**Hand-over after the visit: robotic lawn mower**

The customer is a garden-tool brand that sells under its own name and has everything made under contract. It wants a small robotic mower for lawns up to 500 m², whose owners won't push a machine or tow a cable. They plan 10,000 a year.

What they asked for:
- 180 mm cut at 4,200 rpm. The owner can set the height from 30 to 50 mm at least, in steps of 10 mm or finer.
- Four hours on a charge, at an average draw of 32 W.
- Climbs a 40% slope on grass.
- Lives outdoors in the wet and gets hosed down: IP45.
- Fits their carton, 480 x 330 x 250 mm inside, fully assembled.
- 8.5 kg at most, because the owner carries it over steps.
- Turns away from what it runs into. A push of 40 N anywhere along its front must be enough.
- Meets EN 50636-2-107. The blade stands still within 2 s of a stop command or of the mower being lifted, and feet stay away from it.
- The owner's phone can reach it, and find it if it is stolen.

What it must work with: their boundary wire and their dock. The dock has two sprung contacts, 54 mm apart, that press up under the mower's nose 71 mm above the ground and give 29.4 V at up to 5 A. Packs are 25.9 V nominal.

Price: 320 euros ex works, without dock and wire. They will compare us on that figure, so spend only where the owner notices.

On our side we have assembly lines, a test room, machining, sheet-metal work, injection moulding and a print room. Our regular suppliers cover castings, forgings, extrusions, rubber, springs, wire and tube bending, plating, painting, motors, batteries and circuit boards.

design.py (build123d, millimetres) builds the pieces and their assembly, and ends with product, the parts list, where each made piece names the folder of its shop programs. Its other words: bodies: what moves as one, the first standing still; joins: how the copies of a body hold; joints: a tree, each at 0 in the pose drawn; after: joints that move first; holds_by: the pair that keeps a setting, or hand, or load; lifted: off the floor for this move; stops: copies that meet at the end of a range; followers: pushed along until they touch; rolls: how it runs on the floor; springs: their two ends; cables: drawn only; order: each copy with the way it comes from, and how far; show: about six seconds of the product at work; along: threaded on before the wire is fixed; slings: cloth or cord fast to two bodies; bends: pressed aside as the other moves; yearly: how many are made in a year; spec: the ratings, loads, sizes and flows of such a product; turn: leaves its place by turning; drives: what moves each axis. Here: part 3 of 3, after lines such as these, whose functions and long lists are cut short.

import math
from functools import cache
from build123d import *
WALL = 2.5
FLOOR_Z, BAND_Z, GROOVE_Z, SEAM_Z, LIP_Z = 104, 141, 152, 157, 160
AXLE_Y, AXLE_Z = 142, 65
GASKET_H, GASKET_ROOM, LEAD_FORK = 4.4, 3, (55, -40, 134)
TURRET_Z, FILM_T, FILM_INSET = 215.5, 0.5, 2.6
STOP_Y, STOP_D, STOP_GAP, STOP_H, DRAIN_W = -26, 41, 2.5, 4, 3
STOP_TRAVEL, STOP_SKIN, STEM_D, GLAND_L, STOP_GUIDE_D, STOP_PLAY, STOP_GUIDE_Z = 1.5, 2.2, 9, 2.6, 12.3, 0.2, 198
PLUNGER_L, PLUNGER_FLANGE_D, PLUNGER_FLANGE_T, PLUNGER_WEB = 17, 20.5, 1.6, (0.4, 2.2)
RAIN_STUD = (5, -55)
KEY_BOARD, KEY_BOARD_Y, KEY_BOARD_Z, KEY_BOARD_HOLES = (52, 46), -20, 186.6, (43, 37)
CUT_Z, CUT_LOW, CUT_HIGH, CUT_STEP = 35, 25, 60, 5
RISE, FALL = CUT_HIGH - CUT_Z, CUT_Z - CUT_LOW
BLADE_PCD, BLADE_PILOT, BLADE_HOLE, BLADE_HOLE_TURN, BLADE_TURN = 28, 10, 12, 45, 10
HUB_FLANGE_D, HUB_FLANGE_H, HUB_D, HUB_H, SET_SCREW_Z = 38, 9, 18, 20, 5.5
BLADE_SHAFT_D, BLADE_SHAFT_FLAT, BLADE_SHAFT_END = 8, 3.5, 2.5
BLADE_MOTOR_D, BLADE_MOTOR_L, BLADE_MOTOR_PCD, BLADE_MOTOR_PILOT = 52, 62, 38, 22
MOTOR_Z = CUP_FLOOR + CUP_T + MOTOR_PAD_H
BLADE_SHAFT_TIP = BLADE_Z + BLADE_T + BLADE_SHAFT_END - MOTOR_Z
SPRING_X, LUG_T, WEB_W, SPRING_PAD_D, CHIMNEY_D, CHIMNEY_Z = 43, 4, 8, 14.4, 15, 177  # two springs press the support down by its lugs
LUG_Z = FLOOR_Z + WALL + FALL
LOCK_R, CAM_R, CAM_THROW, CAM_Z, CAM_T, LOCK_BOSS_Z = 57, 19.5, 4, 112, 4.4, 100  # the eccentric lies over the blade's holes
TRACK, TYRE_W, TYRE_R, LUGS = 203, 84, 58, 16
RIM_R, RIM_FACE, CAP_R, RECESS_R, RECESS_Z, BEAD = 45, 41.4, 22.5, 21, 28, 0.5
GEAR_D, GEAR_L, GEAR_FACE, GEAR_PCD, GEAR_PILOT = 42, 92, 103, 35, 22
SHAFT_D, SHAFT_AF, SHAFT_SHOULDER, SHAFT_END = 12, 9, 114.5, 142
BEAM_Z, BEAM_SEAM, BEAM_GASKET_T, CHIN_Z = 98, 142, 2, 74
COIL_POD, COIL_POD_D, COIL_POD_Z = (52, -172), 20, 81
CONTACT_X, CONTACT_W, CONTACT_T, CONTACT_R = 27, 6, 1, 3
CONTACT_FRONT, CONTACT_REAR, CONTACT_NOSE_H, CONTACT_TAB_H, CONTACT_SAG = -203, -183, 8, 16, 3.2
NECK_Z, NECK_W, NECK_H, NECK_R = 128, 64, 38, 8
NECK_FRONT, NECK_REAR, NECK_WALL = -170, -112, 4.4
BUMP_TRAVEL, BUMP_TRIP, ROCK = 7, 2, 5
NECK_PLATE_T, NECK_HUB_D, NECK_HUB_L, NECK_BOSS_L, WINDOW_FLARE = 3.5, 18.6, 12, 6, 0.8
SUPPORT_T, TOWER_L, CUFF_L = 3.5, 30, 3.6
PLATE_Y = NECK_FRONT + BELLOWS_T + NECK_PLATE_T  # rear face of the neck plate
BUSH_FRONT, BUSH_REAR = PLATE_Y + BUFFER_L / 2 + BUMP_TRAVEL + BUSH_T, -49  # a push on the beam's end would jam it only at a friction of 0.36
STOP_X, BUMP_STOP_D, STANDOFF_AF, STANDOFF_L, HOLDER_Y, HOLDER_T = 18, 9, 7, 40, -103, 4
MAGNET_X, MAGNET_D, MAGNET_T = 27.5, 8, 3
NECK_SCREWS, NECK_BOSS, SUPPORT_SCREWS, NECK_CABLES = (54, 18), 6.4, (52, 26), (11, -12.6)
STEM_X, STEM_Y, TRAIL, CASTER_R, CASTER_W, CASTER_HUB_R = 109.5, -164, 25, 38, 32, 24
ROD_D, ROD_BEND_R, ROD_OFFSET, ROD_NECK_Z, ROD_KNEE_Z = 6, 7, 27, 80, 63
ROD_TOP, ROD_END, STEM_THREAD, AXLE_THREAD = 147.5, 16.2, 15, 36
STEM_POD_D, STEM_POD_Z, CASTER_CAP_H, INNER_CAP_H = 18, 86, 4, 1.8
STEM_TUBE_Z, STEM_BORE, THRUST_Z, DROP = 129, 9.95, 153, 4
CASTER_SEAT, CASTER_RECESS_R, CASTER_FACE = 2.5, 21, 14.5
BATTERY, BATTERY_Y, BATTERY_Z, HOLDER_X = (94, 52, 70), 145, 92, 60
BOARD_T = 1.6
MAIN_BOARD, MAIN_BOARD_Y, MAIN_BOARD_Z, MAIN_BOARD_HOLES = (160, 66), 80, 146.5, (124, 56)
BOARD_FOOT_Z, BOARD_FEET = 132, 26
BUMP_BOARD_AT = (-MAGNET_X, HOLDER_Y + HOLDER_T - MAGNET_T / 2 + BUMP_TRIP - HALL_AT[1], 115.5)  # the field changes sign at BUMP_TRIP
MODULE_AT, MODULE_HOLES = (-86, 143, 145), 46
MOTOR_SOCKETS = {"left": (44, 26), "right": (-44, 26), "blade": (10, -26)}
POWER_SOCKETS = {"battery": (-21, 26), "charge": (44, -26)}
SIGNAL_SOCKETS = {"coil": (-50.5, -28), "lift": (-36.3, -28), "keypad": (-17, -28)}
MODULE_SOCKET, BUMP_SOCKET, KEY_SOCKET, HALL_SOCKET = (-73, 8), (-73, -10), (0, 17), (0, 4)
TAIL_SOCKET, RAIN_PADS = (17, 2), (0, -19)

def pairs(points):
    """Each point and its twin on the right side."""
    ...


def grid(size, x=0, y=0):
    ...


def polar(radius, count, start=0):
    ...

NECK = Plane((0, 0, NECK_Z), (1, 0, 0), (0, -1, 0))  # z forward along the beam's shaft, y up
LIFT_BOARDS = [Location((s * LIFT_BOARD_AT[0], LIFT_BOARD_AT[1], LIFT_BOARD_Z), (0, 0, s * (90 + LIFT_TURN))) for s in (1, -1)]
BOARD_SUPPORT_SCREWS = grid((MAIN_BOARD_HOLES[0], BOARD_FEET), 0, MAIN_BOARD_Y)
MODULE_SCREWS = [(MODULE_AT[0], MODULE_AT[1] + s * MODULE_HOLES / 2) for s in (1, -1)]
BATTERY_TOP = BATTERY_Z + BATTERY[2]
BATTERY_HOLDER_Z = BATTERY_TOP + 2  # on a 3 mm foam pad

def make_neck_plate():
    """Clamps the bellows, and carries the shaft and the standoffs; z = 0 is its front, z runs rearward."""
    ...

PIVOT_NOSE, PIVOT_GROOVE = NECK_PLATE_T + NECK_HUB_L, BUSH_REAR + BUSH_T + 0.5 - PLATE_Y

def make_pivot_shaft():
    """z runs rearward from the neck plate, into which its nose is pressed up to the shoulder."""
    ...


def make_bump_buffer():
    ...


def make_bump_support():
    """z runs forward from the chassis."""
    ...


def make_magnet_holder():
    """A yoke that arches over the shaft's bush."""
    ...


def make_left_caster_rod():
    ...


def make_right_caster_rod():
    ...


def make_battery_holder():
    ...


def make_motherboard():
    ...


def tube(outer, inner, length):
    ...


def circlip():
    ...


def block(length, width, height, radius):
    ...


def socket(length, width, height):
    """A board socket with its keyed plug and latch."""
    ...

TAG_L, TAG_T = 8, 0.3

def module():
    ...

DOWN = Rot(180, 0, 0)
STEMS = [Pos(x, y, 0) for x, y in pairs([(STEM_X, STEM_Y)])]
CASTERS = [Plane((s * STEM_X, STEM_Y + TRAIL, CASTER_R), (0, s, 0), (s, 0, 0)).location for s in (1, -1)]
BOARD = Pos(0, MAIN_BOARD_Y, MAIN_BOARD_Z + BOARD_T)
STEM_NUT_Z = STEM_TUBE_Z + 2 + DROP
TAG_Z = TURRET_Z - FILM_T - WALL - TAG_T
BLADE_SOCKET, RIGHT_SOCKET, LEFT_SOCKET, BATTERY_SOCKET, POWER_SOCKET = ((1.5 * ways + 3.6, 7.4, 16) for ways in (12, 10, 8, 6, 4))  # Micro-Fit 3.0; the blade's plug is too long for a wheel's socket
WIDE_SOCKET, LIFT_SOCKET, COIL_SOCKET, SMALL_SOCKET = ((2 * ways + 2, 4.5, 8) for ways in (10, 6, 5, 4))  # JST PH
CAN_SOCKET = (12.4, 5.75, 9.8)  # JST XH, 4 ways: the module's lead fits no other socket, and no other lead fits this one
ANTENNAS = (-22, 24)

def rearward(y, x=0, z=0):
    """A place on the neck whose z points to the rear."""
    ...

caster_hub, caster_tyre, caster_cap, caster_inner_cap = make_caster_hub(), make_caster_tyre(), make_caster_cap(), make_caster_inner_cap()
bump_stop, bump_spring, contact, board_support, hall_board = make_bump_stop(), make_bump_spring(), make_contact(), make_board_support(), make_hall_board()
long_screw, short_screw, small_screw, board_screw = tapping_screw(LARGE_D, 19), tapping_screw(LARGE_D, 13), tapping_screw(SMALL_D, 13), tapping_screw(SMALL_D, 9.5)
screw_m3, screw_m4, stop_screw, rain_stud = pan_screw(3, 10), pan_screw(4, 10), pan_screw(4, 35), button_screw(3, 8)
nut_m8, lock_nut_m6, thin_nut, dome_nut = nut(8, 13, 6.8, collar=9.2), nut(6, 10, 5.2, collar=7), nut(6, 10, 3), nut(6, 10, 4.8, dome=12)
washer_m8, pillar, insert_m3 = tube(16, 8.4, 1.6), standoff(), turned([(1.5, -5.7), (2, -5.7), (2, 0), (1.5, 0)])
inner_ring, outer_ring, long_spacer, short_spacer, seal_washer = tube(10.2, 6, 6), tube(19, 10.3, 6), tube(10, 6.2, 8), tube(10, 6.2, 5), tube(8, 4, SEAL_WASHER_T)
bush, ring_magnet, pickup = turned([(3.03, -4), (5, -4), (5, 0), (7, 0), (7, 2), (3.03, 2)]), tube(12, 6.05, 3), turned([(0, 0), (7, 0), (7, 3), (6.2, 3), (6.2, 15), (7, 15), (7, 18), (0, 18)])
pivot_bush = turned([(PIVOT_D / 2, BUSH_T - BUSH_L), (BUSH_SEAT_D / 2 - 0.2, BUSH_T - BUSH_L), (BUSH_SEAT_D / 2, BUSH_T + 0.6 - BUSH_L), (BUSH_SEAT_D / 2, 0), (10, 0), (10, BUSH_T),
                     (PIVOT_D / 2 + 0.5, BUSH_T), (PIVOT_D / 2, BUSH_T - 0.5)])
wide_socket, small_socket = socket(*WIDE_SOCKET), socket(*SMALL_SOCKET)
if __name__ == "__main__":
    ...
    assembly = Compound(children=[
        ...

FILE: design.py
        rearward(PLATE_Y - NECK_PLATE_T) * make_neck_plate(),  # Neck plate-1
        *[rearward(PLATE_Y, x, z) * screw_m3 for x, z in grid(NECK_SCREWS)],  # Thread-locked neck screw
        rearward(PLATE_Y) * make_pivot_shaft(),  # Pivot shaft-1
        rearward(PLATE_Y) * make_bump_buffer(),  # Bump buffer-1
        *[place * pivot_bush for place in (rearward(BUSH_FRONT) * DOWN, rearward(BUSH_REAR))],  # Pivot bush
        rearward(PLATE_Y + PIVOT_GROOVE + 0.05) * DOWN * Pos(0, 0, -1) * circlip(),  # Pivot circlip-1
        *[rearward(PLATE_Y, x) * pillar for x in (STOP_X, -STOP_X)],  # Standoff
        *[rearward(PLATE_Y, x) * bump_spring for x in (STOP_X, -STOP_X)],  # Bump spring
        *[rearward(PLATE_Y + STANDOFF_L, x) * bump_stop for x in (STOP_X, -STOP_X)],  # Bump stop
        rearward(HOLDER_Y) * make_magnet_holder(),  # Magnet holder-1
        rearward(HOLDER_Y + HOLDER_T - MAGNET_T, -MAGNET_X) * tube(MAGNET_D, 0, MAGNET_T),  # Bump magnet-1
        *[rearward(HOLDER_Y + HOLDER_T, x) * stop_screw for x in (STOP_X, -STOP_X)],  # Thread-locked bump stop screw
        NECK.location * Pos(0, 0, -NECK_REAR) * make_bump_support(),  # Bump support-1
        *[rearward(NECK_REAR + NECK_WALL, x, z) * small_screw for x, z in grid(SUPPORT_SCREWS)],  # Bump support screw
        STEMS[0] * make_left_caster_rod(),  # Left caster rod-1
        STEMS[1] * make_right_caster_rod(),  # Right caster rod-1
        *[stem * place * bush for stem in STEMS for place in (Pos(0, 0, STEM_TUBE_Z), Pos(0, 0, STEM_POD_Z + 2) * DOWN)],  # Stem bush
        *[stem * Pos(0, 0, STEM_NUT_Z) * thin_nut for stem in STEMS],  # Stem nut
        *[stem * Pos(0, 0, STEM_NUT_Z + 3) * ring_magnet for stem in STEMS],  # Lift magnet
        *[stem * Pos(0, 0, STEM_NUT_Z + 6) * dome_nut for stem in STEMS],  # Thread-locked stem dome nut
        *[caster * Pos(0, 0, -CASTER_SEAT - 17) * thin_nut for caster in CASTERS],  # Axle inner nut
        *[caster * Pos(0, 0, -CASTER_SEAT - 14) * long_spacer for caster in CASTERS],  # Axle spacer
        *[caster * Pos(0, 0, -CASTER_SEAT) * short_spacer for caster in CASTERS],  # Bearing spacer
        *[caster * Pos(0, 0, z) * inner_ring for caster in CASTERS for z in (-CASTER_SEAT - 6, CASTER_SEAT)],  # Caster bearing inner ring
        *[caster * Pos(0, 0, z) * outer_ring for caster in CASTERS for z in (-CASTER_SEAT - 6, CASTER_SEAT)],  # Caster bearing outer ring
        *[caster * Pos(0, 0, CASTER_SEAT + 6) * lock_nut_m6 for caster in CASTERS],  # Axle nut
        *[caster * caster_hub for caster in CASTERS],  # Caster hub
        *[caster * caster_tyre for caster in CASTERS],  # Caster tyre
        *[caster * Pos(0, 0, CASTER_FACE) * caster_cap for caster in CASTERS],  # Caster cap
        *[caster * DOWN * Pos(0, 0, CASTER_FACE) * caster_inner_cap for caster in CASTERS],  # Caster inner cap
        Pos(0, BATTERY_Y, BATTERY_Z) * block(*BATTERY, 5),  # Battery-1
        Pos(0, BATTERY_Y, BATTERY_TOP - 1) * block(80, 25, 3, 1),  # Battery pad-1
        Pos(0, BATTERY_Y, BATTERY_HOLDER_Z) * make_battery_holder(),  # Battery holder-1
        *[Pos(x, BATTERY_Y, BATTERY_HOLDER_Z + WALL) * short_screw for x in (HOLDER_X, -HOLDER_X)],  # Battery holder screw
        Pos(ANTENNAS[0], BATTERY_Y, BATTERY_HOLDER_Z + WALL) * block(25, 25, 7, 2),  # Satellite antenna-1
        Pos(ANTENNAS[1], BATTERY_Y, BATTERY_HOLDER_Z + WALL) * block(40, 15, 1, 1),  # Mobile antenna-1
        Pos(*MODULE_AT) * module(),  # Connection module-1
        *[Pos(x, y, MODULE_AT[2] + 2) * board_screw for x, y in MODULE_SCREWS],  # Module screw
        *[Pos(s * MAIN_BOARD_HOLES[0] / 2, MAIN_BOARD_Y, BOARD_FOOT_Z) * board_support for s in (1, -1)],  # Board support
        *[Pos(x, y, BOARD_FOOT_Z + WALL) * board_screw for x, y in BOARD_SUPPORT_SCREWS],  # Board support screw
        Pos(0, MAIN_BOARD_Y, MAIN_BOARD_Z) * make_motherboard(),  # Motherboard-1

        *[BOARD * Pos(x, y) * board_screw for x, y in grid(MAIN_BOARD_HOLES)],  # Motherboard screw
        BOARD * block(3, 3, 1, 0),  # Tilt sensor-1
        BOARD * Pos(*MOTOR_SOCKETS["left"]) * socket(*LEFT_SOCKET),  # Left motor plug-1
        BOARD * Pos(*MOTOR_SOCKETS["right"]) * socket(*RIGHT_SOCKET),  # Right motor plug-1
        BOARD * Pos(*MOTOR_SOCKETS["blade"]) * socket(*BLADE_SOCKET),  # Blade motor plug-1
        BOARD * Pos(*POWER_SOCKETS["battery"]) * socket(*BATTERY_SOCKET),  # Battery plug-1
        BOARD * Pos(*POWER_SOCKETS["charge"]) * socket(*POWER_SOCKET),  # Power plug-1
        BOARD * Pos(*SIGNAL_SOCKETS["coil"]) * socket(*COIL_SOCKET),  # Coil plug-1
        BOARD * Pos(*SIGNAL_SOCKETS["lift"]) * socket(*LIFT_SOCKET),  # Lift plug-1
        BOARD * Pos(*SIGNAL_SOCKETS["keypad"]) * wide_socket,  # Signal plug-1
        Pos(KEY_SOCKET[0], KEY_BOARD_Y + KEY_SOCKET[1], KEY_BOARD_Z + BOARD_T) * wide_socket,  # Signal plug-2
        BOARD * Pos(*BUMP_SOCKET) * Rot(0, 0, 90) * small_socket,  # Small plug-1
        BOARD * Pos(*MODULE_SOCKET) * Rot(0, 0, 90) * socket(*CAN_SOCKET),  # Module plug-1
    ])


# ---------------------------------------------------------------- product

X, Y, Z = [1, 0, 0], [0, 1, 0], [0, 0, 1]
UP, BELOW, FRONT, REAR = Z, [0, 0, -1], [0, -1, 0], Y
SIDES = [(1, 1, "left"), (2, -1, "right")]
MATT, GLOSS, RUBBER, STAINLESS = "#38383c plastic", "#0e0e12 glossy plastic", "#2c2c2f rubber", "stainless steel"


def copies(name, first, last=None):
    return [f"{name}-{k}" for k in (range(first, last + 1) if last else range(1, first + 1))]


def own(name, count, number):
    """The copies of a piece that belong to side 1 or 2."""
    return copies(name, count * number - count + 1, count * number)


def made(name, material, finish, **more):
    return {name: {"folder": name.lower().replace(" ", "_"), "material": material, "finish": finish, **more}}


def bought(size, *names, **more):
    return {name: {"bought": size, **more} for name in names}


def thread(male, d, pitch, start, end):
    return {"male": male, "d": d, "pitch": pitch, "from": list(start), "to": list(end)}


def rod_threads(side):
    return [thread(True, ROD_D, 1, (0, 0, ROD_TOP), (0, 0, ROD_TOP - STEM_THREAD)),
            thread(True, ROD_D, 1, (side * ROD_END, TRAIL, CASTER_R), (side * (ROD_END - AXLE_THREAD), TRAIL, CASTER_R))]


def put(names, way=UP, travel=30, **more):
    return {"put": [names] if isinstance(names, str) else names, "from": way, "travel": travel, **more}


def group(name, first, *steps):
    return {"group": name, "steps": [{"put": [first]}, *steps]}


def drive_steps(n, s, side):
    out, inboard = [s, 0, 0], [-s, 0, 0]
    return [group(f"{side} drive unit", f"Motor flange-{n}", put([f"Gearmotor-{n}", f"Gearmotor shaft-{n}"], inboard, 70), put(own("Gearmotor screw seal", 4, n), out), put(own("Thread-locked gearmotor screw", 4, n), out),
                  put(f"Shaft seal-{n}", out, 45), put(f"Tube O-ring-{n}", inboard, 80)),
            group(f"{side} weight", f"Counterweight-{n}", put(f"Counterweight pad-{n}", inboard)), put(f"@{side} weight", out, 70), put(f"@{side} drive unit", out, 115), put(own("Flange screw", 4, n), out, 60)]


def wheel_steps(n, s, side):
    out = [s, 0, 0]
    return [group(f"{side} wheel", f"Wheel hub-{n}", put(f"Tyre-{n}", out, 90)), put(f"@{side} wheel", out, 90),
            put(f"Wheel washer-{n}", out), put(f"Wheel nut-{n}", out), put(f"Wheel cap-{n}", out)]


def caster_steps(n, s, side):
    out, inboard = [s, 0, 0], [-s, 0, 0]
    inner, outer = ([f"Caster bearing inner ring-{k}", f"Caster bearing outer ring-{k}"] for k in (2 * n - 1, 2 * n))
    return [group(f"{side} caster wheel", f"Caster hub-{n}", put(f"Caster tyre-{n}", out, 40), put(inner, inboard), put(f"Bearing spacer-{n}", out), put(outer, out), put(f"Caster inner cap-{n}", inboard)),
            put(f"Axle inner nut-{n}", out, 50), put(f"Axle spacer-{n}", out, 50), put(f"@{side} caster wheel", out, 50), put(f"Axle nut-{n}", out), put(f"Caster cap-{n}", out)]


def socket_top(at, size):
    return [at[0], MAIN_BOARD_Y + at[1], MAIN_BOARD_Z + BOARD_T + size[2]]


def cable(d, colour, *points):
    return {"d": d, "finish": f"{colour} plastic", "through": [[body, [round(v, 1) for v in at], list(way)] for body, at, way in points]}


def twisted(d, colour, *points):
    """A signal wire and its black return, side by side."""
    across = [Vector(way).cross(Vector(UP)) if way[0] or way[1] else Vector(X) for _, _, way in points]
    return [cable(d, shade, *((body, Vector(*at) + aside.normalized() * (side * d / 2), way) for (body, at, way), aside in zip(points, across))) for side, shade in ((1, colour), (-1, "black"))]


def through_neck(s, dx, dz, plug):
    """From inside the beam, through one window of the neck and along the waist, to a plug on the motherboard."""
    x, z = s * (NECK_CABLES[0] + dx), NECK_Z + NECK_CABLES[1] + dz
    return [("beam", (x, NECK_FRONT - 6, z), REAR), ("beam", (x, PLATE_Y + 3, z), REAR), ("chassis", (x + s * 3, -140, z - 1.5), REAR), ("chassis", (x, NECK_REAR - 6, z), REAR),
            ("chassis", (x, NECK_REAR + 3, z), REAR), ("chassis", (x - s * 0.5, -84, z), REAR), ("chassis", (x + s * 14, -64 - dx, z + 8), (s, 0.5, 0.4)),
            ("chassis", (s * (LEAD_FORK[0] + dx), LEAD_FORK[1], LEAD_FORK[2] + dz), REAR), ("chassis", (x + s * 46.5, 0, z + 32), (0, 1, 0.7)),
            ("chassis", (x + s * 42, 36, z + 62), ((plug[0] - s * 53) / 25, 1, 0.1)), ("chassis", plug, BELOW)]


def to_window(s, window, dx, dz):
    """From side s of the beam to the front of a window; a lead from the far side goes round the nose screw's well."""
    x, z = window * (NECK_CABLES[0] + dx), NECK_Z + NECK_CABLES[1] + dz
    if s == window:
        return [("beam", (x + s * 9, -185 + dx, z), (-s, 0, 0))]
    return [("beam", (s * 16, -191 - dx, z), (-s, -0.6, 0)), ("beam", (0, -197 - dx, z), (-s, 0, 0)), ("beam", (x, -185, z), REAR)]


def beam_cables(n, s, side):
    """The charging pair takes the left window, the coils' and the lift boards' looms the right one."""
    charge, coils, lifts = socket_top(POWER_SOCKETS["charge"], POWER_SOCKET), socket_top(SIGNAL_SOCKETS["coil"], COIL_SOCKET), socket_top(SIGNAL_SOCKETS["lift"], LIFT_SOCKET)
    lift = (LIFT_BOARDS[n - 1] * Pos(*HALL_SOCKET, BOARD_T + SMALL_SOCKET[2])).position
    return [cable(2.2, "red" if s > 0 else "black", ("beam", (s * CONTACT_X, CONTACT_REAR, CHIN_Z + CONTACT_TAB_H), UP), ("beam", (s * (CONTACT_X - 1), -187, 103), (0, -0.3, 1)),
                  *to_window(s, 1, -s * 1.2, -1.4), *through_neck(1, -s * 1.2, -1.4, [charge[0] + s * 1.5, *charge[1:]])),
            cable(1.8, "grey", ("beam", (s * COIL_POD[0], COIL_POD[1], COIL_POD_Z + WALL + 18), UP), ("beam", (s * 44, -175, 116), (-s, -0.1, 0.2)), ("beam", (s * 33, -181, 117), (-s, -0.7, 0)),
                  *to_window(s, -1, s * 1.2, 1.2), *through_neck(-1, s * 1.2, 1.2, [coils[0] + s * 3, *coils[1:]])),
            *twisted(1, "white", ("beam", lift, UP), ("beam", (lift.X - s * 7, lift.Y, lift.Z + 5.5), (-s, 0, 0)), ("beam", (s * 58, -172, 142), (-s, -0.1, -0.7)),
                  ("beam", (s * 37, -177, 124), (-s, -0.4, -0.8)), *to_window(s, -1, s * 1.2, -1.2), *through_neck(-1, s * 1.2, -1.2, [lifts[0] + s * 3, *lifts[1:]]))]


def drive_cable(n, s, side):
    plug = socket_top(MOTOR_SOCKETS[side], LEFT_SOCKET if s > 0 else RIGHT_SOCKET)
    return cable(4.5, "black", ("chassis", (s * (GEAR_FACE - GEAR_L), AXLE_Y - 4, AXLE_Z), (-s * 0.45, -0.8, 0.4)), ("chassis", (s * 6.5, 115.5, 94), UP), ("chassis", (s * 14, 116, 165), UP),
                 ("chassis", (s * 28, 111.5, 180), (s, -0.3, 0)), ("chassis", plug, BELOW))


GEARMOTOR = "brushless planetary gear motor 42 mm, 24 V 20 W, 77:1, 52 rpm, 2.5 N m, with Hall encoder and two output ball bearings"
BLADE_MOTOR = "brushless motor 52 mm, 24 V 55 W, 4200 rpm, 0.12 N m, with Hall encoder and two sealed ball bearings"
STOP_SWITCH = "sealed subminiature microswitch, normally closed, 2 mm travel, 30 V 0.1 A, three pins at 5.08"
SPRING_WIRE = "stainless spring steel 301"
MODULE_TOP = MODULE_AT[2] + 14
MAIN_PLUGS = ["Left motor plug-1", "Right motor plug-1", "Blade motor plug-1", "Battery plug-1", "Power plug-1", "Coil plug-1", "Lift plug-1", "Signal plug-1", "Small plug-1", "Module plug-1"]

product = {
    "name": "Robotic lawn mower",
    "yearly": 10000,
    "pieces": {
        **made("Chassis", "ASA", MATT), **made("Cover", "ASA", GLOSS), **made("Hood", "ASA", GLOSS),
        **made("Main gasket", "foam", RUBBER), **made("Beam gasket", "foam", RUBBER),  # closed-cell EPDM sponge
        **made("Stop button", "ASA", "#d81e2c plastic"), **made("Stop plunger", "acetal (POM)", "white plastic"), **made("Stop spring", SPRING_WIRE, STAINLESS),
        **made("Outer guard", "PP-GF30", MATT), **made("Inner guard", "PP", MATT), **made("Boot", "rubber EPDM", RUBBER),
        **made("Motor support", "PBT-GF30", "black plastic"), **made("Motor gasket", "rubber EPDM", RUBBER), **made("Eccentric", "acetal (POM)", "black plastic"),
        **made("Guide sleeve", "acetal (POM)", "white plastic"), **made("Support spring", SPRING_WIRE, STAINLESS), **made("Blade", "stainless steel 420", STAINLESS),
        **made("Blade hub", "aluminium 6061-T6", "aluminium", threads=[*(thread(False, 4, 0.7, (x, y, 0), (x, y, HUB_FLANGE_H)) for x, y in polar(BLADE_PCD / 2, 4, 45)),
                                                                       thread(False, 4, 0.7, (HUB_FLANGE_D / 2, 0, SET_SCREW_Z), (BLADE_SHAFT_D / 2, 0, SET_SCREW_Z))]),
        **made("Motor flange", "PA6-GF30", "black plastic"), **made("Counterweight", "mild steel S235", "zinc steel"),
        **made("Wheel hub", "PA6", MATT), **made("Tyre", "rubber EPDM", RUBBER), **made("Wheel cap", "PP", MATT),
        **made("Beam body", "ASA", MATT), **made("Beam cover", "ASA", MATT), **made("Tongue", "ASA", MATT), **made("Bellows", "rubber EPDM", "black rubber"),
        **made("Neck plate", "aluminium A380", "aluminium", threads=[thread(False, 4, 0.7, (x, 0, NECK_PLATE_T), (x, 0, -NECK_BOSS_L)) for x in (STOP_X, -STOP_X)]),
        **made("Pivot shaft", "stainless steel 303", STAINLESS), **made("Bump buffer", "rubber EPDM", "black rubber"),
        **made("Bump support", "PBT-GF30", "black plastic"), **made("Bump stop", "acetal (POM)", "white plastic"), **made("Magnet holder", "ABS", "white plastic"),
        **made("Bump spring", SPRING_WIRE, STAINLESS), **made("Charging contact", "phosphor bronze", "nickel"),
        **made("Left caster rod", "stainless steel 304", STAINLESS, threads=rod_threads(1)), **made("Right caster rod", "stainless steel 304", STAINLESS, threads=rod_threads(-1)),  # cold-drawn, not annealed
        **made("Caster hub", "PP", MATT), **made("Caster tyre", "rubber EPDM", RUBBER), **made("Caster cap", "PP", MATT), **made("Caster inner cap", "PP", MATT),
        **made("Battery holder", "ABS", "black plastic"), **made("Board support", "ABS", "black plastic"),
        **made("Motherboard", "FR4", "green"), **made("Keypad board", "FR4", "green"),
        **made("Lift board", "FR4", "green", folder="hall_board"), **made("Bump board", "FR4", "green", folder="hall_board"),
        **bought(GEARMOTOR, "Gearmotor", material="steel", finish="zinc steel", grams=560, threads=[thread(False, 3, 0.5, (x, y, 0), (x, y, -8)) for x, y in polar(GEAR_PCD / 2, 4)]),
        **bought(GEARMOTOR, "Gearmotor shaft", material="steel", finish="steel", grams=45, threads=[thread(True, 8, 1.25, (0, 0, SHAFT_END - GEAR_FACE), (0, 0, TRACK / 2 + RECESS_Z - GEAR_FACE))]),
        **bought(BLADE_MOTOR, "Blade motor", material="aluminium", finish="aluminium", grams=430, threads=[thread(False, 4, 0.7, (x, y, 0), (x, y, 8)) for x, y in polar(BLADE_MOTOR_PCD / 2, 4, 45)]),
        **bought(BLADE_MOTOR, "Blade motor shaft", material="steel", finish="steel", grams=28, threads=[thread(False, 4, 0.7, (0, 0, BLADE_SHAFT_TIP), (0, 0, BLADE_SHAFT_TIP + 10))]),
        **bought("lithium-ion battery pack 25.9 V 6.4 Ah, 166 Wh, 5 A charge, 14 cells 18650 of 3.2 Ah, with protection board and thermistor", "Battery", material="lithium cells", finish="blue plastic", grams=800),
        **bought("4G and satellite module with Bluetooth, CAN, 5 V 1 W", "Connection module", material="ABS", finish="grey plastic", grams=30),
        **bought("satellite patch antenna 25 x 25, self-adhesive", "Satellite antenna", material="ceramic", finish="#c9b48a plastic", grams=12),
        **bought("4G strip antenna 40 x 15, self-adhesive", "Mobile antenna", material="FR4", finish="black plastic", grams=2),
        **bought("self-adhesive membrane keypad, 4 embossed keys, 5 lamps, flat tail", "Keypad", material="PET", finish=GLOSS, grams=7),
        **bought(STOP_SWITCH, "Stop switch", material="PBT", finish="black plastic", grams=0.6), **bought(STOP_SWITCH, "Stop switch plunger", material="acetal", finish="red plastic", grams=0.1),
        **bought("ferrite drum pickup coil 100 mH, 14 x 18", "Boundary coil", material="ferrite", finish="copper", grams=10),
        **bought("three-axis accelerometer 3 x 3 x 1", "Tilt sensor", material="FR4", finish="black plastic", grams=0.02),
        **bought("Micro-Fit 3.0 socket and plug, 8 ways, 5 A", "Left motor plug", material="PA6", finish="black plastic", grams=3),
        **bought("Micro-Fit 3.0 socket and plug, 10 ways, 5 A", "Right motor plug", material="PA6", finish="black plastic", grams=3.5),
        **bought("Micro-Fit 3.0 socket and plug, 12 ways, 5 A", "Blade motor plug", material="PA6", finish="black plastic", grams=4),
        **bought("Micro-Fit 3.0 socket and plug, 6 ways, 8 A", "Battery plug", material="PA6", finish="black plastic", grams=2.5),
        **bought("Micro-Fit 3.0 socket and plug, 4 ways, 8 A", "Power plug", material="PA6", finish="black plastic", grams=2),
        **bought("JST PH socket and plug, 10 ways, 2 A", "Signal plug", material="PA6", finish="white plastic", grams=1),
        **bought("JST PH socket and plug, 6 ways, 2 A", "Lift plug", material="PA6", finish="white plastic", grams=0.7),
        **bought("JST PH socket and plug, 5 ways, 2 A", "Coil plug", material="PA6", finish="white plastic", grams=0.6),
        **bought("JST PH socket and plug, 4 ways, 2 A", "Small plug", "Hall board plug", material="PA6", finish="white plastic", grams=0.5),
        **bought("JST XH socket and plug, 4 ways, 3 A", "Module plug", material="PA6", finish="white plastic", grams=0.8),
        **bought("rotary shaft seal 12 x 22 x 7, type AS", "Shaft seal", material="rubber NBR", finish="black rubber", grams=3),
        **bought("flanged sintered bush 6 x 10 x 6, flange 14 x 2", "Stem bush", material="sintered bronze", finish="bronze", grams=3),
        **bought("flanged composite bush 12 x 14 x 12, flange 20", "Pivot bush", material="mild steel strip with sintered bronze and PTFE lining", finish="tin-plated steel", grams=4.9),
        **bought("neodymium ring magnet 12 x 6 x 3", "Lift magnet", material="neodymium", finish="nickel", grams=2),
        **bought("circlip DIN 471, for a 12 mm shaft", "Pivot circlip", material="spring steel", finish="blackened steel", grams=0.5, flexible=True),
        **bought("stainless hose clip 89 mm, stepless, with one ear, 7 x 0.6", "Boot clip", material="stainless steel", finish=STAINLESS, grams=10, flexible=True),
        **bought("stainless hose clip 66 mm, stepless, with one ear, 7 x 0.6", "Lower boot clip", material="stainless steel", finish=STAINLESS, grams=7, flexible=True),
        **bought("self-adhesive foam pad 80 x 25 x 3", "Battery pad", material="foam", finish=RUBBER, grams=1),
        **bought("self-adhesive foam ring 58 x 46 x 3", "Counterweight pad", material="foam", finish=RUBBER, grams=0.5),
        **bought("tinned solder tag M3", "Solder tag", material="brass", finish="nickel", grams=0.1),
        **bought("brass pillar M4 x 40, male and female, tapped 10 deep", "Standoff", material="brass", finish="brass", grams=14,
                 threads=[thread(True, 4, 0.7, (0, 0, 0), (0, 0, -8)), thread(False, 4, 0.7, (0, 0, STANDOFF_L), (0, 0, STANDOFF_L - 10))]),
        **bought("nylon sealing washer 4 x 8 x 0.8", "Sealing washer", material="PA6", finish="white plastic", grams=0.04),
        **bought("stainless spacer 6.2 x 10 x 8", "Axle spacer", material="stainless steel", finish=STAINLESS, grams=3),
        **bought("stainless spacer 6.2 x 10 x 5", "Bearing spacer", material="stainless steel", finish=STAINLESS, grams=2),
        **bought("BEARING 626-2RS", "Caster bearing inner ring", "Caster bearing outer ring"), **bought("MAGNET 8x3", "Bump magnet"),
        **bought("NYLON M3", "Gearmotor screw seal", "Rain stud seal", finish="black plastic"),
        **bought("ORING 58x2", "Tube O-ring"), **bought("ORING 9x2", "Stem O-ring"), **bought("DIN6799 7", "Eccentric clip"),
        **bought("INSERT M3x5.7", "Neck insert"), **bought("ISO4026 M4x12", "Thread-locked set screw", finish=STAINLESS),
        **bought("TAPPING 3.9x19", "Cover screw", "Flange screw", finish=STAINLESS), **bought("TAPPING 3.9x13", "Guard screw", "Guide sleeve screw", "Battery holder screw", finish=STAINLESS),
        **bought("TAPPING 2.9x13", "Bump support screw", finish=STAINLESS),
        **bought("TAPPING 2.9x9.5", "Beam screw", "Tongue screw", "Inner guard screw", "Button screw", "Keypad board screw", "Hall board screw", "Module screw", "Board support screw", "Motherboard screw", finish=STAINLESS),
        # thread-locked screws and nuts come with a nylon patch, which harms no plastic
        **bought("ISO7045 M3x10", "Thread-locked gearmotor screw", "Thread-locked neck screw", finish=STAINLESS),
        **bought("ISO7045 M4x10", "Thread-locked blade motor screw", "Thread-locked blade screw", finish=STAINLESS), **bought("ISO7045 M4x35", "Thread-locked bump stop screw", finish=STAINLESS),
        **bought("ISO7380 M4x12", "Thread-locked hub screw", finish=STAINLESS),
        **bought("ISO7380 M3x8", "Rain stud", finish=STAINLESS), **bought("ISO10511 M3", "Rain stud nut", finish=STAINLESS),
        **bought("ISO7040 M8", "Wheel nut", finish=STAINLESS), **bought("ISO7089 M8", "Wheel washer", finish=STAINLESS), **bought("ISO7040 M6", "Axle nut", finish=STAINLESS),
        **bought("ISO4035 M6", "Stem nut", "Axle inner nut", finish=STAINLESS), **bought("DIN1587 M6", "Thread-locked stem dome nut", finish=STAINLESS),
    },
    "bodies": {
        "chassis": ["Chassis-1"],
        **{f"{side} wheel": [f"{name}-{n}" for name in ("Gearmotor shaft", "Wheel hub", "Tyre", "Wheel washer", "Wheel nut", "Wheel cap")] for n, s, side in SIDES},
        "cutting unit": ["Motor support-1", "Motor gasket-1", "Blade motor-1", *copies("Thread-locked blade motor screw", 4), "Lower boot clip-1", "Inner guard-1", *copies("Inner guard screw", 4)],
        "blade": ["Blade motor shaft-1", "Blade hub-1", "Thread-locked hub screw-1", "Thread-locked set screw-1", "Blade-1", *copies("Thread-locked blade screw", 4)],
        "eccentric": ["Eccentric-1", "Eccentric clip-1"],
        "stop button": ["Stop button-1", "Stem O-ring-1", "Stop plunger-1", "Button screw-1"], "switch plunger": ["Stop switch plunger-1"],
        "beam": ["Beam body-1", "Beam gasket-1", "Beam cover-1", *copies("Beam screw", 7), "Tongue-1", *copies("Tongue screw", 2), *copies("Charging contact", 2), *copies("Boundary coil", 2), *copies("Lift board", 2),
                 *copies("Hall board screw", 4), *copies("Hall board plug", 2), *copies("Neck insert", 4), "Bellows-1", "Neck plate-1", *copies("Thread-locked neck screw", 4), "Pivot shaft-1", "Bump buffer-1",
                 "Pivot circlip-1", *copies("Standoff", 2), *copies("Bump stop", 2), "Magnet holder-1", "Bump magnet-1", *copies("Thread-locked bump stop screw", 2), *copies("Stem bush", 4)],
        **{f"{side} caster": [f"{side.title()} caster rod-1", *own("Caster bearing inner ring", 2, n),
                              *(f"{name}-{n}" for name in ("Stem nut", "Lift magnet", "Thread-locked stem dome nut", "Axle inner nut", "Axle spacer", "Bearing spacer", "Axle nut"))] for n, s, side in SIDES},
        **{f"{side} caster wheel": [*own("Caster bearing outer ring", 2, n), *(f"{name}-{n}" for name in ("Caster hub", "Caster tyre", "Caster cap", "Caster inner cap"))] for n, s, side in SIDES},
    },
    "joins": [
        ["Hood-1", "Cover-1", "glue"], ["Keypad-1", "Cover-1", "glue"], ["Satellite antenna-1", "Battery holder-1", "glue"], ["Mobile antenna-1", "Battery holder-1", "glue"],
        ["Bump magnet-1", "Magnet holder-1", "glue"], ["Battery pad-1", "Battery holder-1", "glue"], ["Beam gasket-1", "Beam body-1", "glue"], ["Pivot circlip-1", "Pivot shaft-1", "snap"],
        ["Boot-1", "Chassis-1", "press"], ["Boot clip-1", "Boot-1", "clamp"],  # the boot's cuffs are stretched on, and the lower clip clamps the other to the motor support
        ["Pivot shaft-1", "Neck plate-1", "press"], ["Bump buffer-1", "Pivot shaft-1", "press"], *([name, "Bump support-1", "press"] for name in copies("Pivot bush", 2)),
        *([name, "Beam body-1", "press"] for name in copies("Neck insert", 4)),  # knurled, and pressed in hot
        *([name, "Beam body-1", "press"] for name in copies("Stem bush", 4)),
        *([name, "Beam body-1", "glue"] for name in (*copies("Boundary coil", 2), *copies("Charging contact", 2))),  # potted, which also seals the contacts' slots
        *([f"{first}-{n}", f"{second}-{n}", how] for n in (1, 2) for first, second, how in (
            ("Tyre", "Wheel hub", "press"), ("Wheel cap", "Wheel hub", "snap"), ("Shaft seal", "Motor flange", "press"), ("Caster tyre", "Caster hub", "press"),
            ("Caster cap", "Caster hub", "snap"), ("Caster inner cap", "Caster hub", "snap"), ("Hall board plug", "Lift board", "solder"), ("Counterweight pad", "Counterweight", "glue"))),  # the tyres are stretched on
        *([name, f"Caster hub-{n}", "press"] for n in (1, 2) for name in own("Caster bearing outer ring", 2, n)),
        *([name, "Motherboard-1", "solder"] for name in (*MAIN_PLUGS, "Tilt sensor-1")),
        ["Hall board plug-3", "Bump board-1", "solder"], ["Signal plug-2", "Keypad board-1", "solder"], ["Stop switch-1", "Keypad board-1", "solder"],
    ],
    "joints": [
        *({"name": f"{side} drive", "type": "hinge", "on": "chassis", "moves": f"{side} wheel", "at": [s * TRACK / 2, AXLE_Y, AXLE_Z], "axis": X} for n, s, side in SIDES),
        {"name": "height lock", "type": "hinge", "on": "chassis", "moves": "eccentric", "at": [0, LOCK_R, CAM_Z], "axis": BELOW, "range": [0, 180], "holds_by": ["Stem O-ring-2", "Eccentric-1"]},
        {"name": "cutting height", "type": "slide", "on": "chassis", "moves": "cutting unit", "at": [0, 0, FLOOR_Z], "axis": Z, "range": [-FALL, RISE],
         "after": {"height lock": 180}, "holds_by": ["Eccentric-1", "Motor support-1"]},
        {"name": "blade", "type": "hinge", "on": "cutting unit", "moves": "blade", "at": [0, 0, MOTOR_Z], "axis": Z},
        {"name": "stop", "type": "slide", "on": "chassis", "moves": "stop button", "at": [0, STOP_Y, TURRET_Z], "axis": BELOW, "range": [0, STOP_TRAVEL]},
        {"name": "stop switch", "type": "slide", "on": "chassis", "moves": "switch plunger", "at": [0, STOP_Y, KEY_BOARD_Z], "axis": BELOW, "range": [0, 2]},
        {"name": "bump", "type": "turn-slide", "on": "chassis", "moves": "beam", "at": [0, NECK_REAR, NECK_Z], "axis": Y, "range": {"slide": [0, BUMP_TRAVEL], "turn": [-ROCK, ROCK]},
         "lifted": True},  # it rocks on uneven ground, where one caster leaves the level
        *({"name": f"{side} swivel", "type": "turn-slide", "on": "beam", "moves": f"{side} caster", "at": [s * STEM_X, STEM_Y, STEM_POD_Z], "axis": BELOW,
           "range": {"slide": [0, DROP]}, "holds_by": "load", "lifted": True} for n, s, side in SIDES),  # a stem drops when the nose is lifted, and swivels at all times
        *({"name": f"{side} caster wheel", "type": "hinge", "on": f"{side} caster", "moves": f"{side} caster wheel", "at": [s * STEM_X, STEM_Y + TRAIL, CASTER_R], "axis": X} for n, s, side in SIDES),
    ],
    "stops": [
        *({"joint": "height lock", "at": at, "between": ["Eccentric-1", "Chassis-1"]} for at in (0, 180)),
        {"joint": "cutting height", "at": -FALL, "between": ["Motor support-1", "Chassis-1"]}, {"joint": "cutting height", "at": RISE, "between": ["Motor support-1", "Guide sleeve-1"]},
        {"joint": "stop", "at": 0, "between": ["Stop plunger-1", "Cover-1"]}, {"joint": "stop", "at": STOP_TRAVEL, "between": ["Stop button-1", "Cover-1"]},
        {"joint": "bump.slide", "at": 0, "between": ["Bump stop-1", "Bump support-1"]}, {"joint": "bump.slide", "at": BUMP_TRAVEL, "between": ["Neck plate-1", "Bump support-1"]},
        *({"joint": "bump.turn", "at": at, "between": ["Standoff-1", "Bump support-1"]} for at in (-ROCK, ROCK)),
        *({"joint": f"{side} swivel.slide", "at": 0, "between": [f"Thread-locked stem dome nut-{n}", "Beam cover-1"]} for n, s, side in SIDES),
        *({"joint": f"{side} swivel.slide", "at": DROP, "between": [f"Stem nut-{n}", f"Stem bush-{2 * n - 1}"]} for n, s, side in SIDES),
    ],
    "springs": [
        *({"copy": f"Support spring-{n}", "from": ["cutting unit", [s * SPRING_X, 0, LUG_Z + LUG_T]], "to": ["chassis", [s * SPRING_X, 0, CHIMNEY_Z]]} for n, s, side in SIDES),
        {"copy": "Stop spring-1", "from": ["chassis", [0, STOP_Y, KEY_BOARD_Z + BOARD_T]], "to": ["stop button", [0, STOP_Y, STOP_GUIDE_Z - PLUNGER_FLANGE_T]]},
        *({"copy": f"Bump spring-{n}", "from": ["chassis", [s * STOP_X, NECK_REAR - TOWER_L, NECK_Z]], "to": ["beam", [s * STOP_X, PLATE_Y, NECK_Z]]} for n, s, side in SIDES),
    ],
    "bends": [["Bump buffer-1", "Pivot bush-1"], ["Bump buffer-1", "Bump support-1"]],
    "followers": [{"joint": "stop switch", "between": ["Stop switch plunger-1", "Button screw-1"], "toward": -1}],
    "slings": [["Boot-1", "chassis", "cutting unit"], ["Bellows-1", "beam", "chassis"]],
    "drives": [
        *({"joint": f"{side} drive", "by": [f"Gearmotor-{n}", f"Gearmotor shaft-{n}"], "rated": 2.5, "peak": 5, "speed": 312} for n, s, side in SIDES),
        {"joint": "blade", "by": ["Blade motor-1", "Blade motor shaft-1"], "rated": 0.12, "peak": 0.25, "speed": 25200},
    ],
    "rolls": {"along": FRONT, "wheels": [[f"{side} {joint}", f"{tyre_name}-{n}"] for joint, tyre_name in (("drive", "Tyre"), ("caster wheel", "Caster tyre")) for n, s, side in SIDES]},
    # Rails. Pack: 25.9 V (29.4 V full), from the battery plug through a 7 A fuse, the main switch (a P-channel FET) and a 10 milliohm shunt; the controller keeps it to 6 A.
    # The ON/OFF key closes the main switch and the controller holds it. Switched off, the bridges have no supply and the pack feeds nothing.
    # Charge: 29.4 V 5 A, from the two contacts through a 7 A fuse, the charge switch and two blocking diodes, so that the bare contacts are dead.
    # The controller reads the pack's thermistor in the battery lead, and charges only from 0 to 45 C and until the current has fallen to 0.25 A.
    # 5 V 1 A: step-down converter, fed by pack or dock, for the module, the buzzer and the motors' Hall sensors. 3.3 V 0.3 A: regulator, for controller, amplifiers and small boards.
    # Left and right gearmotor (1 A rated, 2 A peak) and blade motor (2.5 A rated, 5 A peak): one DRV8316 bridge (8 A peak) each, with all three phase currents read, and one 8-core lead with the phases and the Hall sensors.
    # Stop switch: normally closed, in the keypad lead. Opening it clears a latch that only the START key sets again. Without the controller, the latch cuts the wheels' bridges at once
    # and the blade's after 1.5 s, in which the controller brakes it; a bridge that is cut shorts its motor, and so brakes it.
    # Lift boards (linear Hall sensors) and boundary coils: a plug for each pair, through the bellows. Bump board: a 4-way PH plug. Module: a 4-way XH plug. Keys, lamps and rain studs: keypad board and its lead,
    # whose loop lets the cover lie beside the mower.
    # Tilt sensor: beyond 25 degrees from level the controller stops the blade, and so keeps it off while the mower lies on its back.
    "cables": [
        *(drive_cable(*side) for side in SIDES),
        *(lead for side in SIDES for lead in beam_cables(*side)),
        cable(4.5, "black", ("cutting unit", (16, -6, MOTOR_Z + BLADE_MOTOR_L), UP), ("cutting unit", (2, -17, 148), (-1, -0.1, 0.35)), ("cutting unit", (-17, 3, 156), (0, 1, 0.5)),
              ("chassis", (-8, 19, 183), (0.4, 0.5, 1)), ("chassis", (4, 39, 195), (0.4, 1, -0.1)), ("chassis", socket_top(MOTOR_SOCKETS["blade"], BLADE_SOCKET), BELOW)),
        cable(4, "red", ("chassis", (8, BATTERY_Y - 22, BATTERY_TOP), UP), ("chassis", (-6, 115, 186), (-1, -0.6, 0)), ("chassis", socket_top(POWER_SOCKETS["battery"], BATTERY_SOCKET), BELOW)),
        *twisted(1.3, "white", ("chassis", (BUMP_BOARD_AT[0], BUMP_BOARD_AT[1] + HALL_SOCKET[1], BUMP_BOARD_AT[2] + BOARD_T + SMALL_SOCKET[2]), UP), ("chassis", (-38, -70, 144), (-0.6, 1, 0.3)),
              ("chassis", (-57, -15, 156), (0, 1, 0.2)), ("chassis", (-58, 35, 170), (-0.2, 1, 0.2)), ("chassis", (-68, 58, 172), (-0.4, 1, 0)), ("chassis", socket_top(BUMP_SOCKET, SMALL_SOCKET), BELOW)),
        *twisted(2, "grey", ("chassis", (0, KEY_BOARD_Y + KEY_SOCKET[1], KEY_BOARD_Z + BOARD_T + WIDE_SOCKET[2]), UP), ("chassis", (-6, 7, 207), (-0.6, 1, 0)), ("chassis", (-22, 34, 196), (-0.6, 1, -0.3)),
              ("chassis", (-62, 76, 193), (-0.8, 1, 0)), ("chassis", (-55, 120, 194), X), ("chassis", (40, 120, 194), X), ("chassis", (58, 96, 193), FRONT), ("chassis", (20, 74, 188), (-1, -0.2, -0.2)),
              ("chassis", (-10, 62, 178), (-0.8, -0.8, -0.7)), ("chassis", socket_top(SIGNAL_SOCKETS["keypad"], WIDE_SOCKET), BELOW)),
        cable(0.3, "white", ("chassis", (0, 34, TURRET_Z - FILM_T), BELOW), ("chassis", (12, 18, 203), (0.4, -1, 0)), ("chassis", (TAIL_SOCKET[0] + 4, KEY_BOARD_Y + TAIL_SOCKET[1], KEY_BOARD_Z + BOARD_T), BELOW)),
        *(cable(1.2, "yellow", ("chassis", (x, y + TAG_L - 1.5, TAG_Z), BELOW), ("chassis", (x * 0.7, y + 11, 202), (0, 0.4, -1)), ("chassis", (x * 0.36, KEY_BOARD_Y + RAIN_PADS[1], KEY_BOARD_Z + BOARD_T), BELOW)) for x, y in pairs([RAIN_STUD])),
        *twisted(1.6, "grey", ("chassis", (MODULE_AT[0] + 6, MODULE_AT[1] - 10, MODULE_TOP), UP), ("chassis", (-76, 111, 174), FRONT), ("chassis", socket_top(MODULE_SOCKET, CAN_SOCKET), BELOW)),
        cable(1.2, "black", ("chassis", (MODULE_AT[0], MODULE_AT[1] - 4, MODULE_TOP), UP), ("chassis", (-66, BATTERY_Y - 7, 174), X), ("chassis", (ANTENNAS[0] - 12.5, BATTERY_Y - 7, BATTERY_HOLDER_Z + 5), X)),
        cable(1.2, "black", ("chassis", (MODULE_AT[0], MODULE_AT[1] + 8, MODULE_TOP), UP), ("chassis", (-60, BATTERY_Y + 7, 178), X), ("chassis", (-10, BATTERY_Y + 5, 177), X),
              ("chassis", (ANTENNAS[1] - 14, BATTERY_Y + 3, BATTERY_HOLDER_Z + WALL + 1), BELOW)),
    ],
    "order": [
        {"put": ["Chassis-1"]},
        *(step for side in SIDES for step in drive_steps(*side)),
        *(group(f"{side} lift board", f"Lift board-{n}", put(f"Hall board plug-{n}")) for n, s, side in SIDES),
        group("neck", "Neck plate-1", put("Pivot shaft-1", REAR), put("Bump buffer-1", REAR, 125), put(copies("Standoff", 2), REAR)),
        group("bump support", "Bump support-1", put("Pivot bush-1", FRONT), put("Pivot bush-2", REAR)),
        group("beam", "Beam body-1", put(copies("Neck insert", 4), REAR, 45), put(["Stem bush-1", "Stem bush-3"]), put(["Stem bush-2", "Stem bush-4"], BELOW),
              put(copies("Charging contact", 2), BELOW), put(copies("Boundary coil", 2), UP, 65), put(["Left caster rod-1", "Right caster rod-1"], BELOW, 80),
              put(copies("Stem nut", 2)), put(copies("Lift magnet", 2)), put(copies("Thread-locked stem dome nut", 2)), put("@left lift board"), put("@right lift board"), put(copies("Hall board screw", 4)),
              put("Beam gasket-1"), put("Beam cover-1"), put(copies("Beam screw", 7), BELOW, 110), put("Tongue-1", BELOW), put(copies("Tongue screw", 2), BELOW),
              put("Bellows-1", REAR, 45), put("@neck", REAR, 80), put(copies("Thread-locked neck screw", 4), REAR, 135), put(copies("Bump spring", 2), REAR, 125),
              put("@bump support", REAR, 125), put("Pivot circlip-1", REAR, 10)),
        put("@beam", FRONT, 90), put(copies("Bump support screw", 4), REAR, 16), put(copies("Bump stop", 2), REAR, 25),
        group("bump board", "Bump board-1", put("Hall board plug-3")), put("@bump board", UP, 80), put(copies("Hall board screw", 5, 6), UP, 80),
        group("magnet", "Magnet holder-1", put("Bump magnet-1", REAR)), {"put": ["@magnet"], "path": [[0, 2, 0], [0, 0, 70]]}, put(copies("Thread-locked bump stop screw", 2), REAR, 38),
        group("cutting unit", "Motor support-1", put("Motor gasket-1", UP, 90), put(["Blade motor-1", "Blade motor shaft-1"], UP, 115), put(copies("Thread-locked blade motor screw", 4), BELOW),
              put("Blade hub-1", BELOW), put("Thread-locked hub screw-1", BELOW), put("Thread-locked set screw-1", [math.cos(math.radians(BLADE_TURN)), math.sin(math.radians(BLADE_TURN)), 0], 40)),
        put("@cutting unit", UP, 155), put(copies("Support spring", 2), UP, 60), put("Guide sleeve-1", UP, 100), put(copies("Guide sleeve screw", 4), UP, 80), put("Stem O-ring-2", UP, 80),
        put("Eccentric-1", UP, 95, turn={"at": [0, LOCK_R, CAM_Z], "axis": BELOW, "angle": 180}), put("Eccentric clip-1", [-1, 0, 0], 15),
        put("Battery-1", UP, 100), group("battery holder", "Battery holder-1", put(["Satellite antenna-1", "Mobile antenna-1"]), put("Battery pad-1", BELOW)), put("@battery holder", UP, 40), put(copies("Battery holder screw", 2), UP, 40),
        put("Connection module-1", UP, 50), put(copies("Module screw", 2), UP, 55), put(copies("Board support", 2), UP, 60), put(copies("Board support screw", 4), UP, 65),
        group("motherboard", "Motherboard-1", put([*MAIN_PLUGS, "Tilt sensor-1"])),
        put("@motherboard", UP, 45), put(copies("Motherboard screw", 4), UP, 50),
        group("keypad board", "Keypad board-1", put(["Stop switch-1", "Stop switch plunger-1"]), put("Signal plug-2")),
        group("cover", "Cover-1", put("Hood-1", UP, 50), put("Keypad-1"), put(copies("Rain stud seal", 2)), put(copies("Rain stud", 2)), put(copies("Solder tag", 2), BELOW, 60),
              put(copies("Rain stud nut", 2), BELOW, 60), put("Stop button-1"), put("Stem O-ring-1", BELOW, 70),
              put("Stop plunger-1", BELOW, 65), put("Button screw-1", BELOW, 60), put("Stop spring-1", BELOW, 50), put("@keypad board", BELOW, 50), put(copies("Keypad board screw", 4), BELOW, 50)),
        put("Main gasket-1", UP, 40), put("@cover", UP, 50), put(copies("Sealing washer", 6), BELOW, 100), put(copies("Cover screw", 6), BELOW, 100),
        group("boot", "Boot-1", put("Boot clip-1", UP, 15)), put("@boot", BELOW, 70), put("Lower boot clip-1", BELOW), put("Outer guard-1", BELOW, 75), put(copies("Guard screw", 4), BELOW, 90), put("Inner guard-1", BELOW), put(copies("Inner guard screw", 4), BELOW),
        *(step for side in SIDES for step in (*wheel_steps(*side), *caster_steps(*side))),
        put("Blade-1", BELOW, 20), put(copies("Thread-locked blade screw", 4), BELOW, 20),
    ],
    "show": [
        {"move": {"height lock": 180}, "seconds": 0.4}, {"move": {"cutting height": 3 * CUT_STEP}, "seconds": 0.7}, {"move": {"height lock": 0}, "seconds": 0.4},
        {"move": {"roll": 450, "blade": 3600}, "seconds": 2.2, "steady": True}, {"move": {"bump.slide": BUMP_TRAVEL, "blade": 3960}, "seconds": 0.3},
        {"move": {"roll": 300, "bump.slide": 0, "left swivel.turn": 180, "right swivel.turn": -180, "blade": 5400}, "seconds": 1.2},
        {"move": {"roll": 450, "left swivel.turn": 0, "right swivel.turn": 0, "blade": 6840}, "seconds": 1.2}, {"move": {"stop": STOP_TRAVEL}, "seconds": 0.3}, {"move": {"stop": 0}, "seconds": 0.3},
    ],
    "spec": {"size": [420, 291, 220], "grams": 7500, "volts": 25.9, "watts": 32, "ip": 45, "run_hours": 4, "use": "outdoor, wet", "rpm": 4200},
}
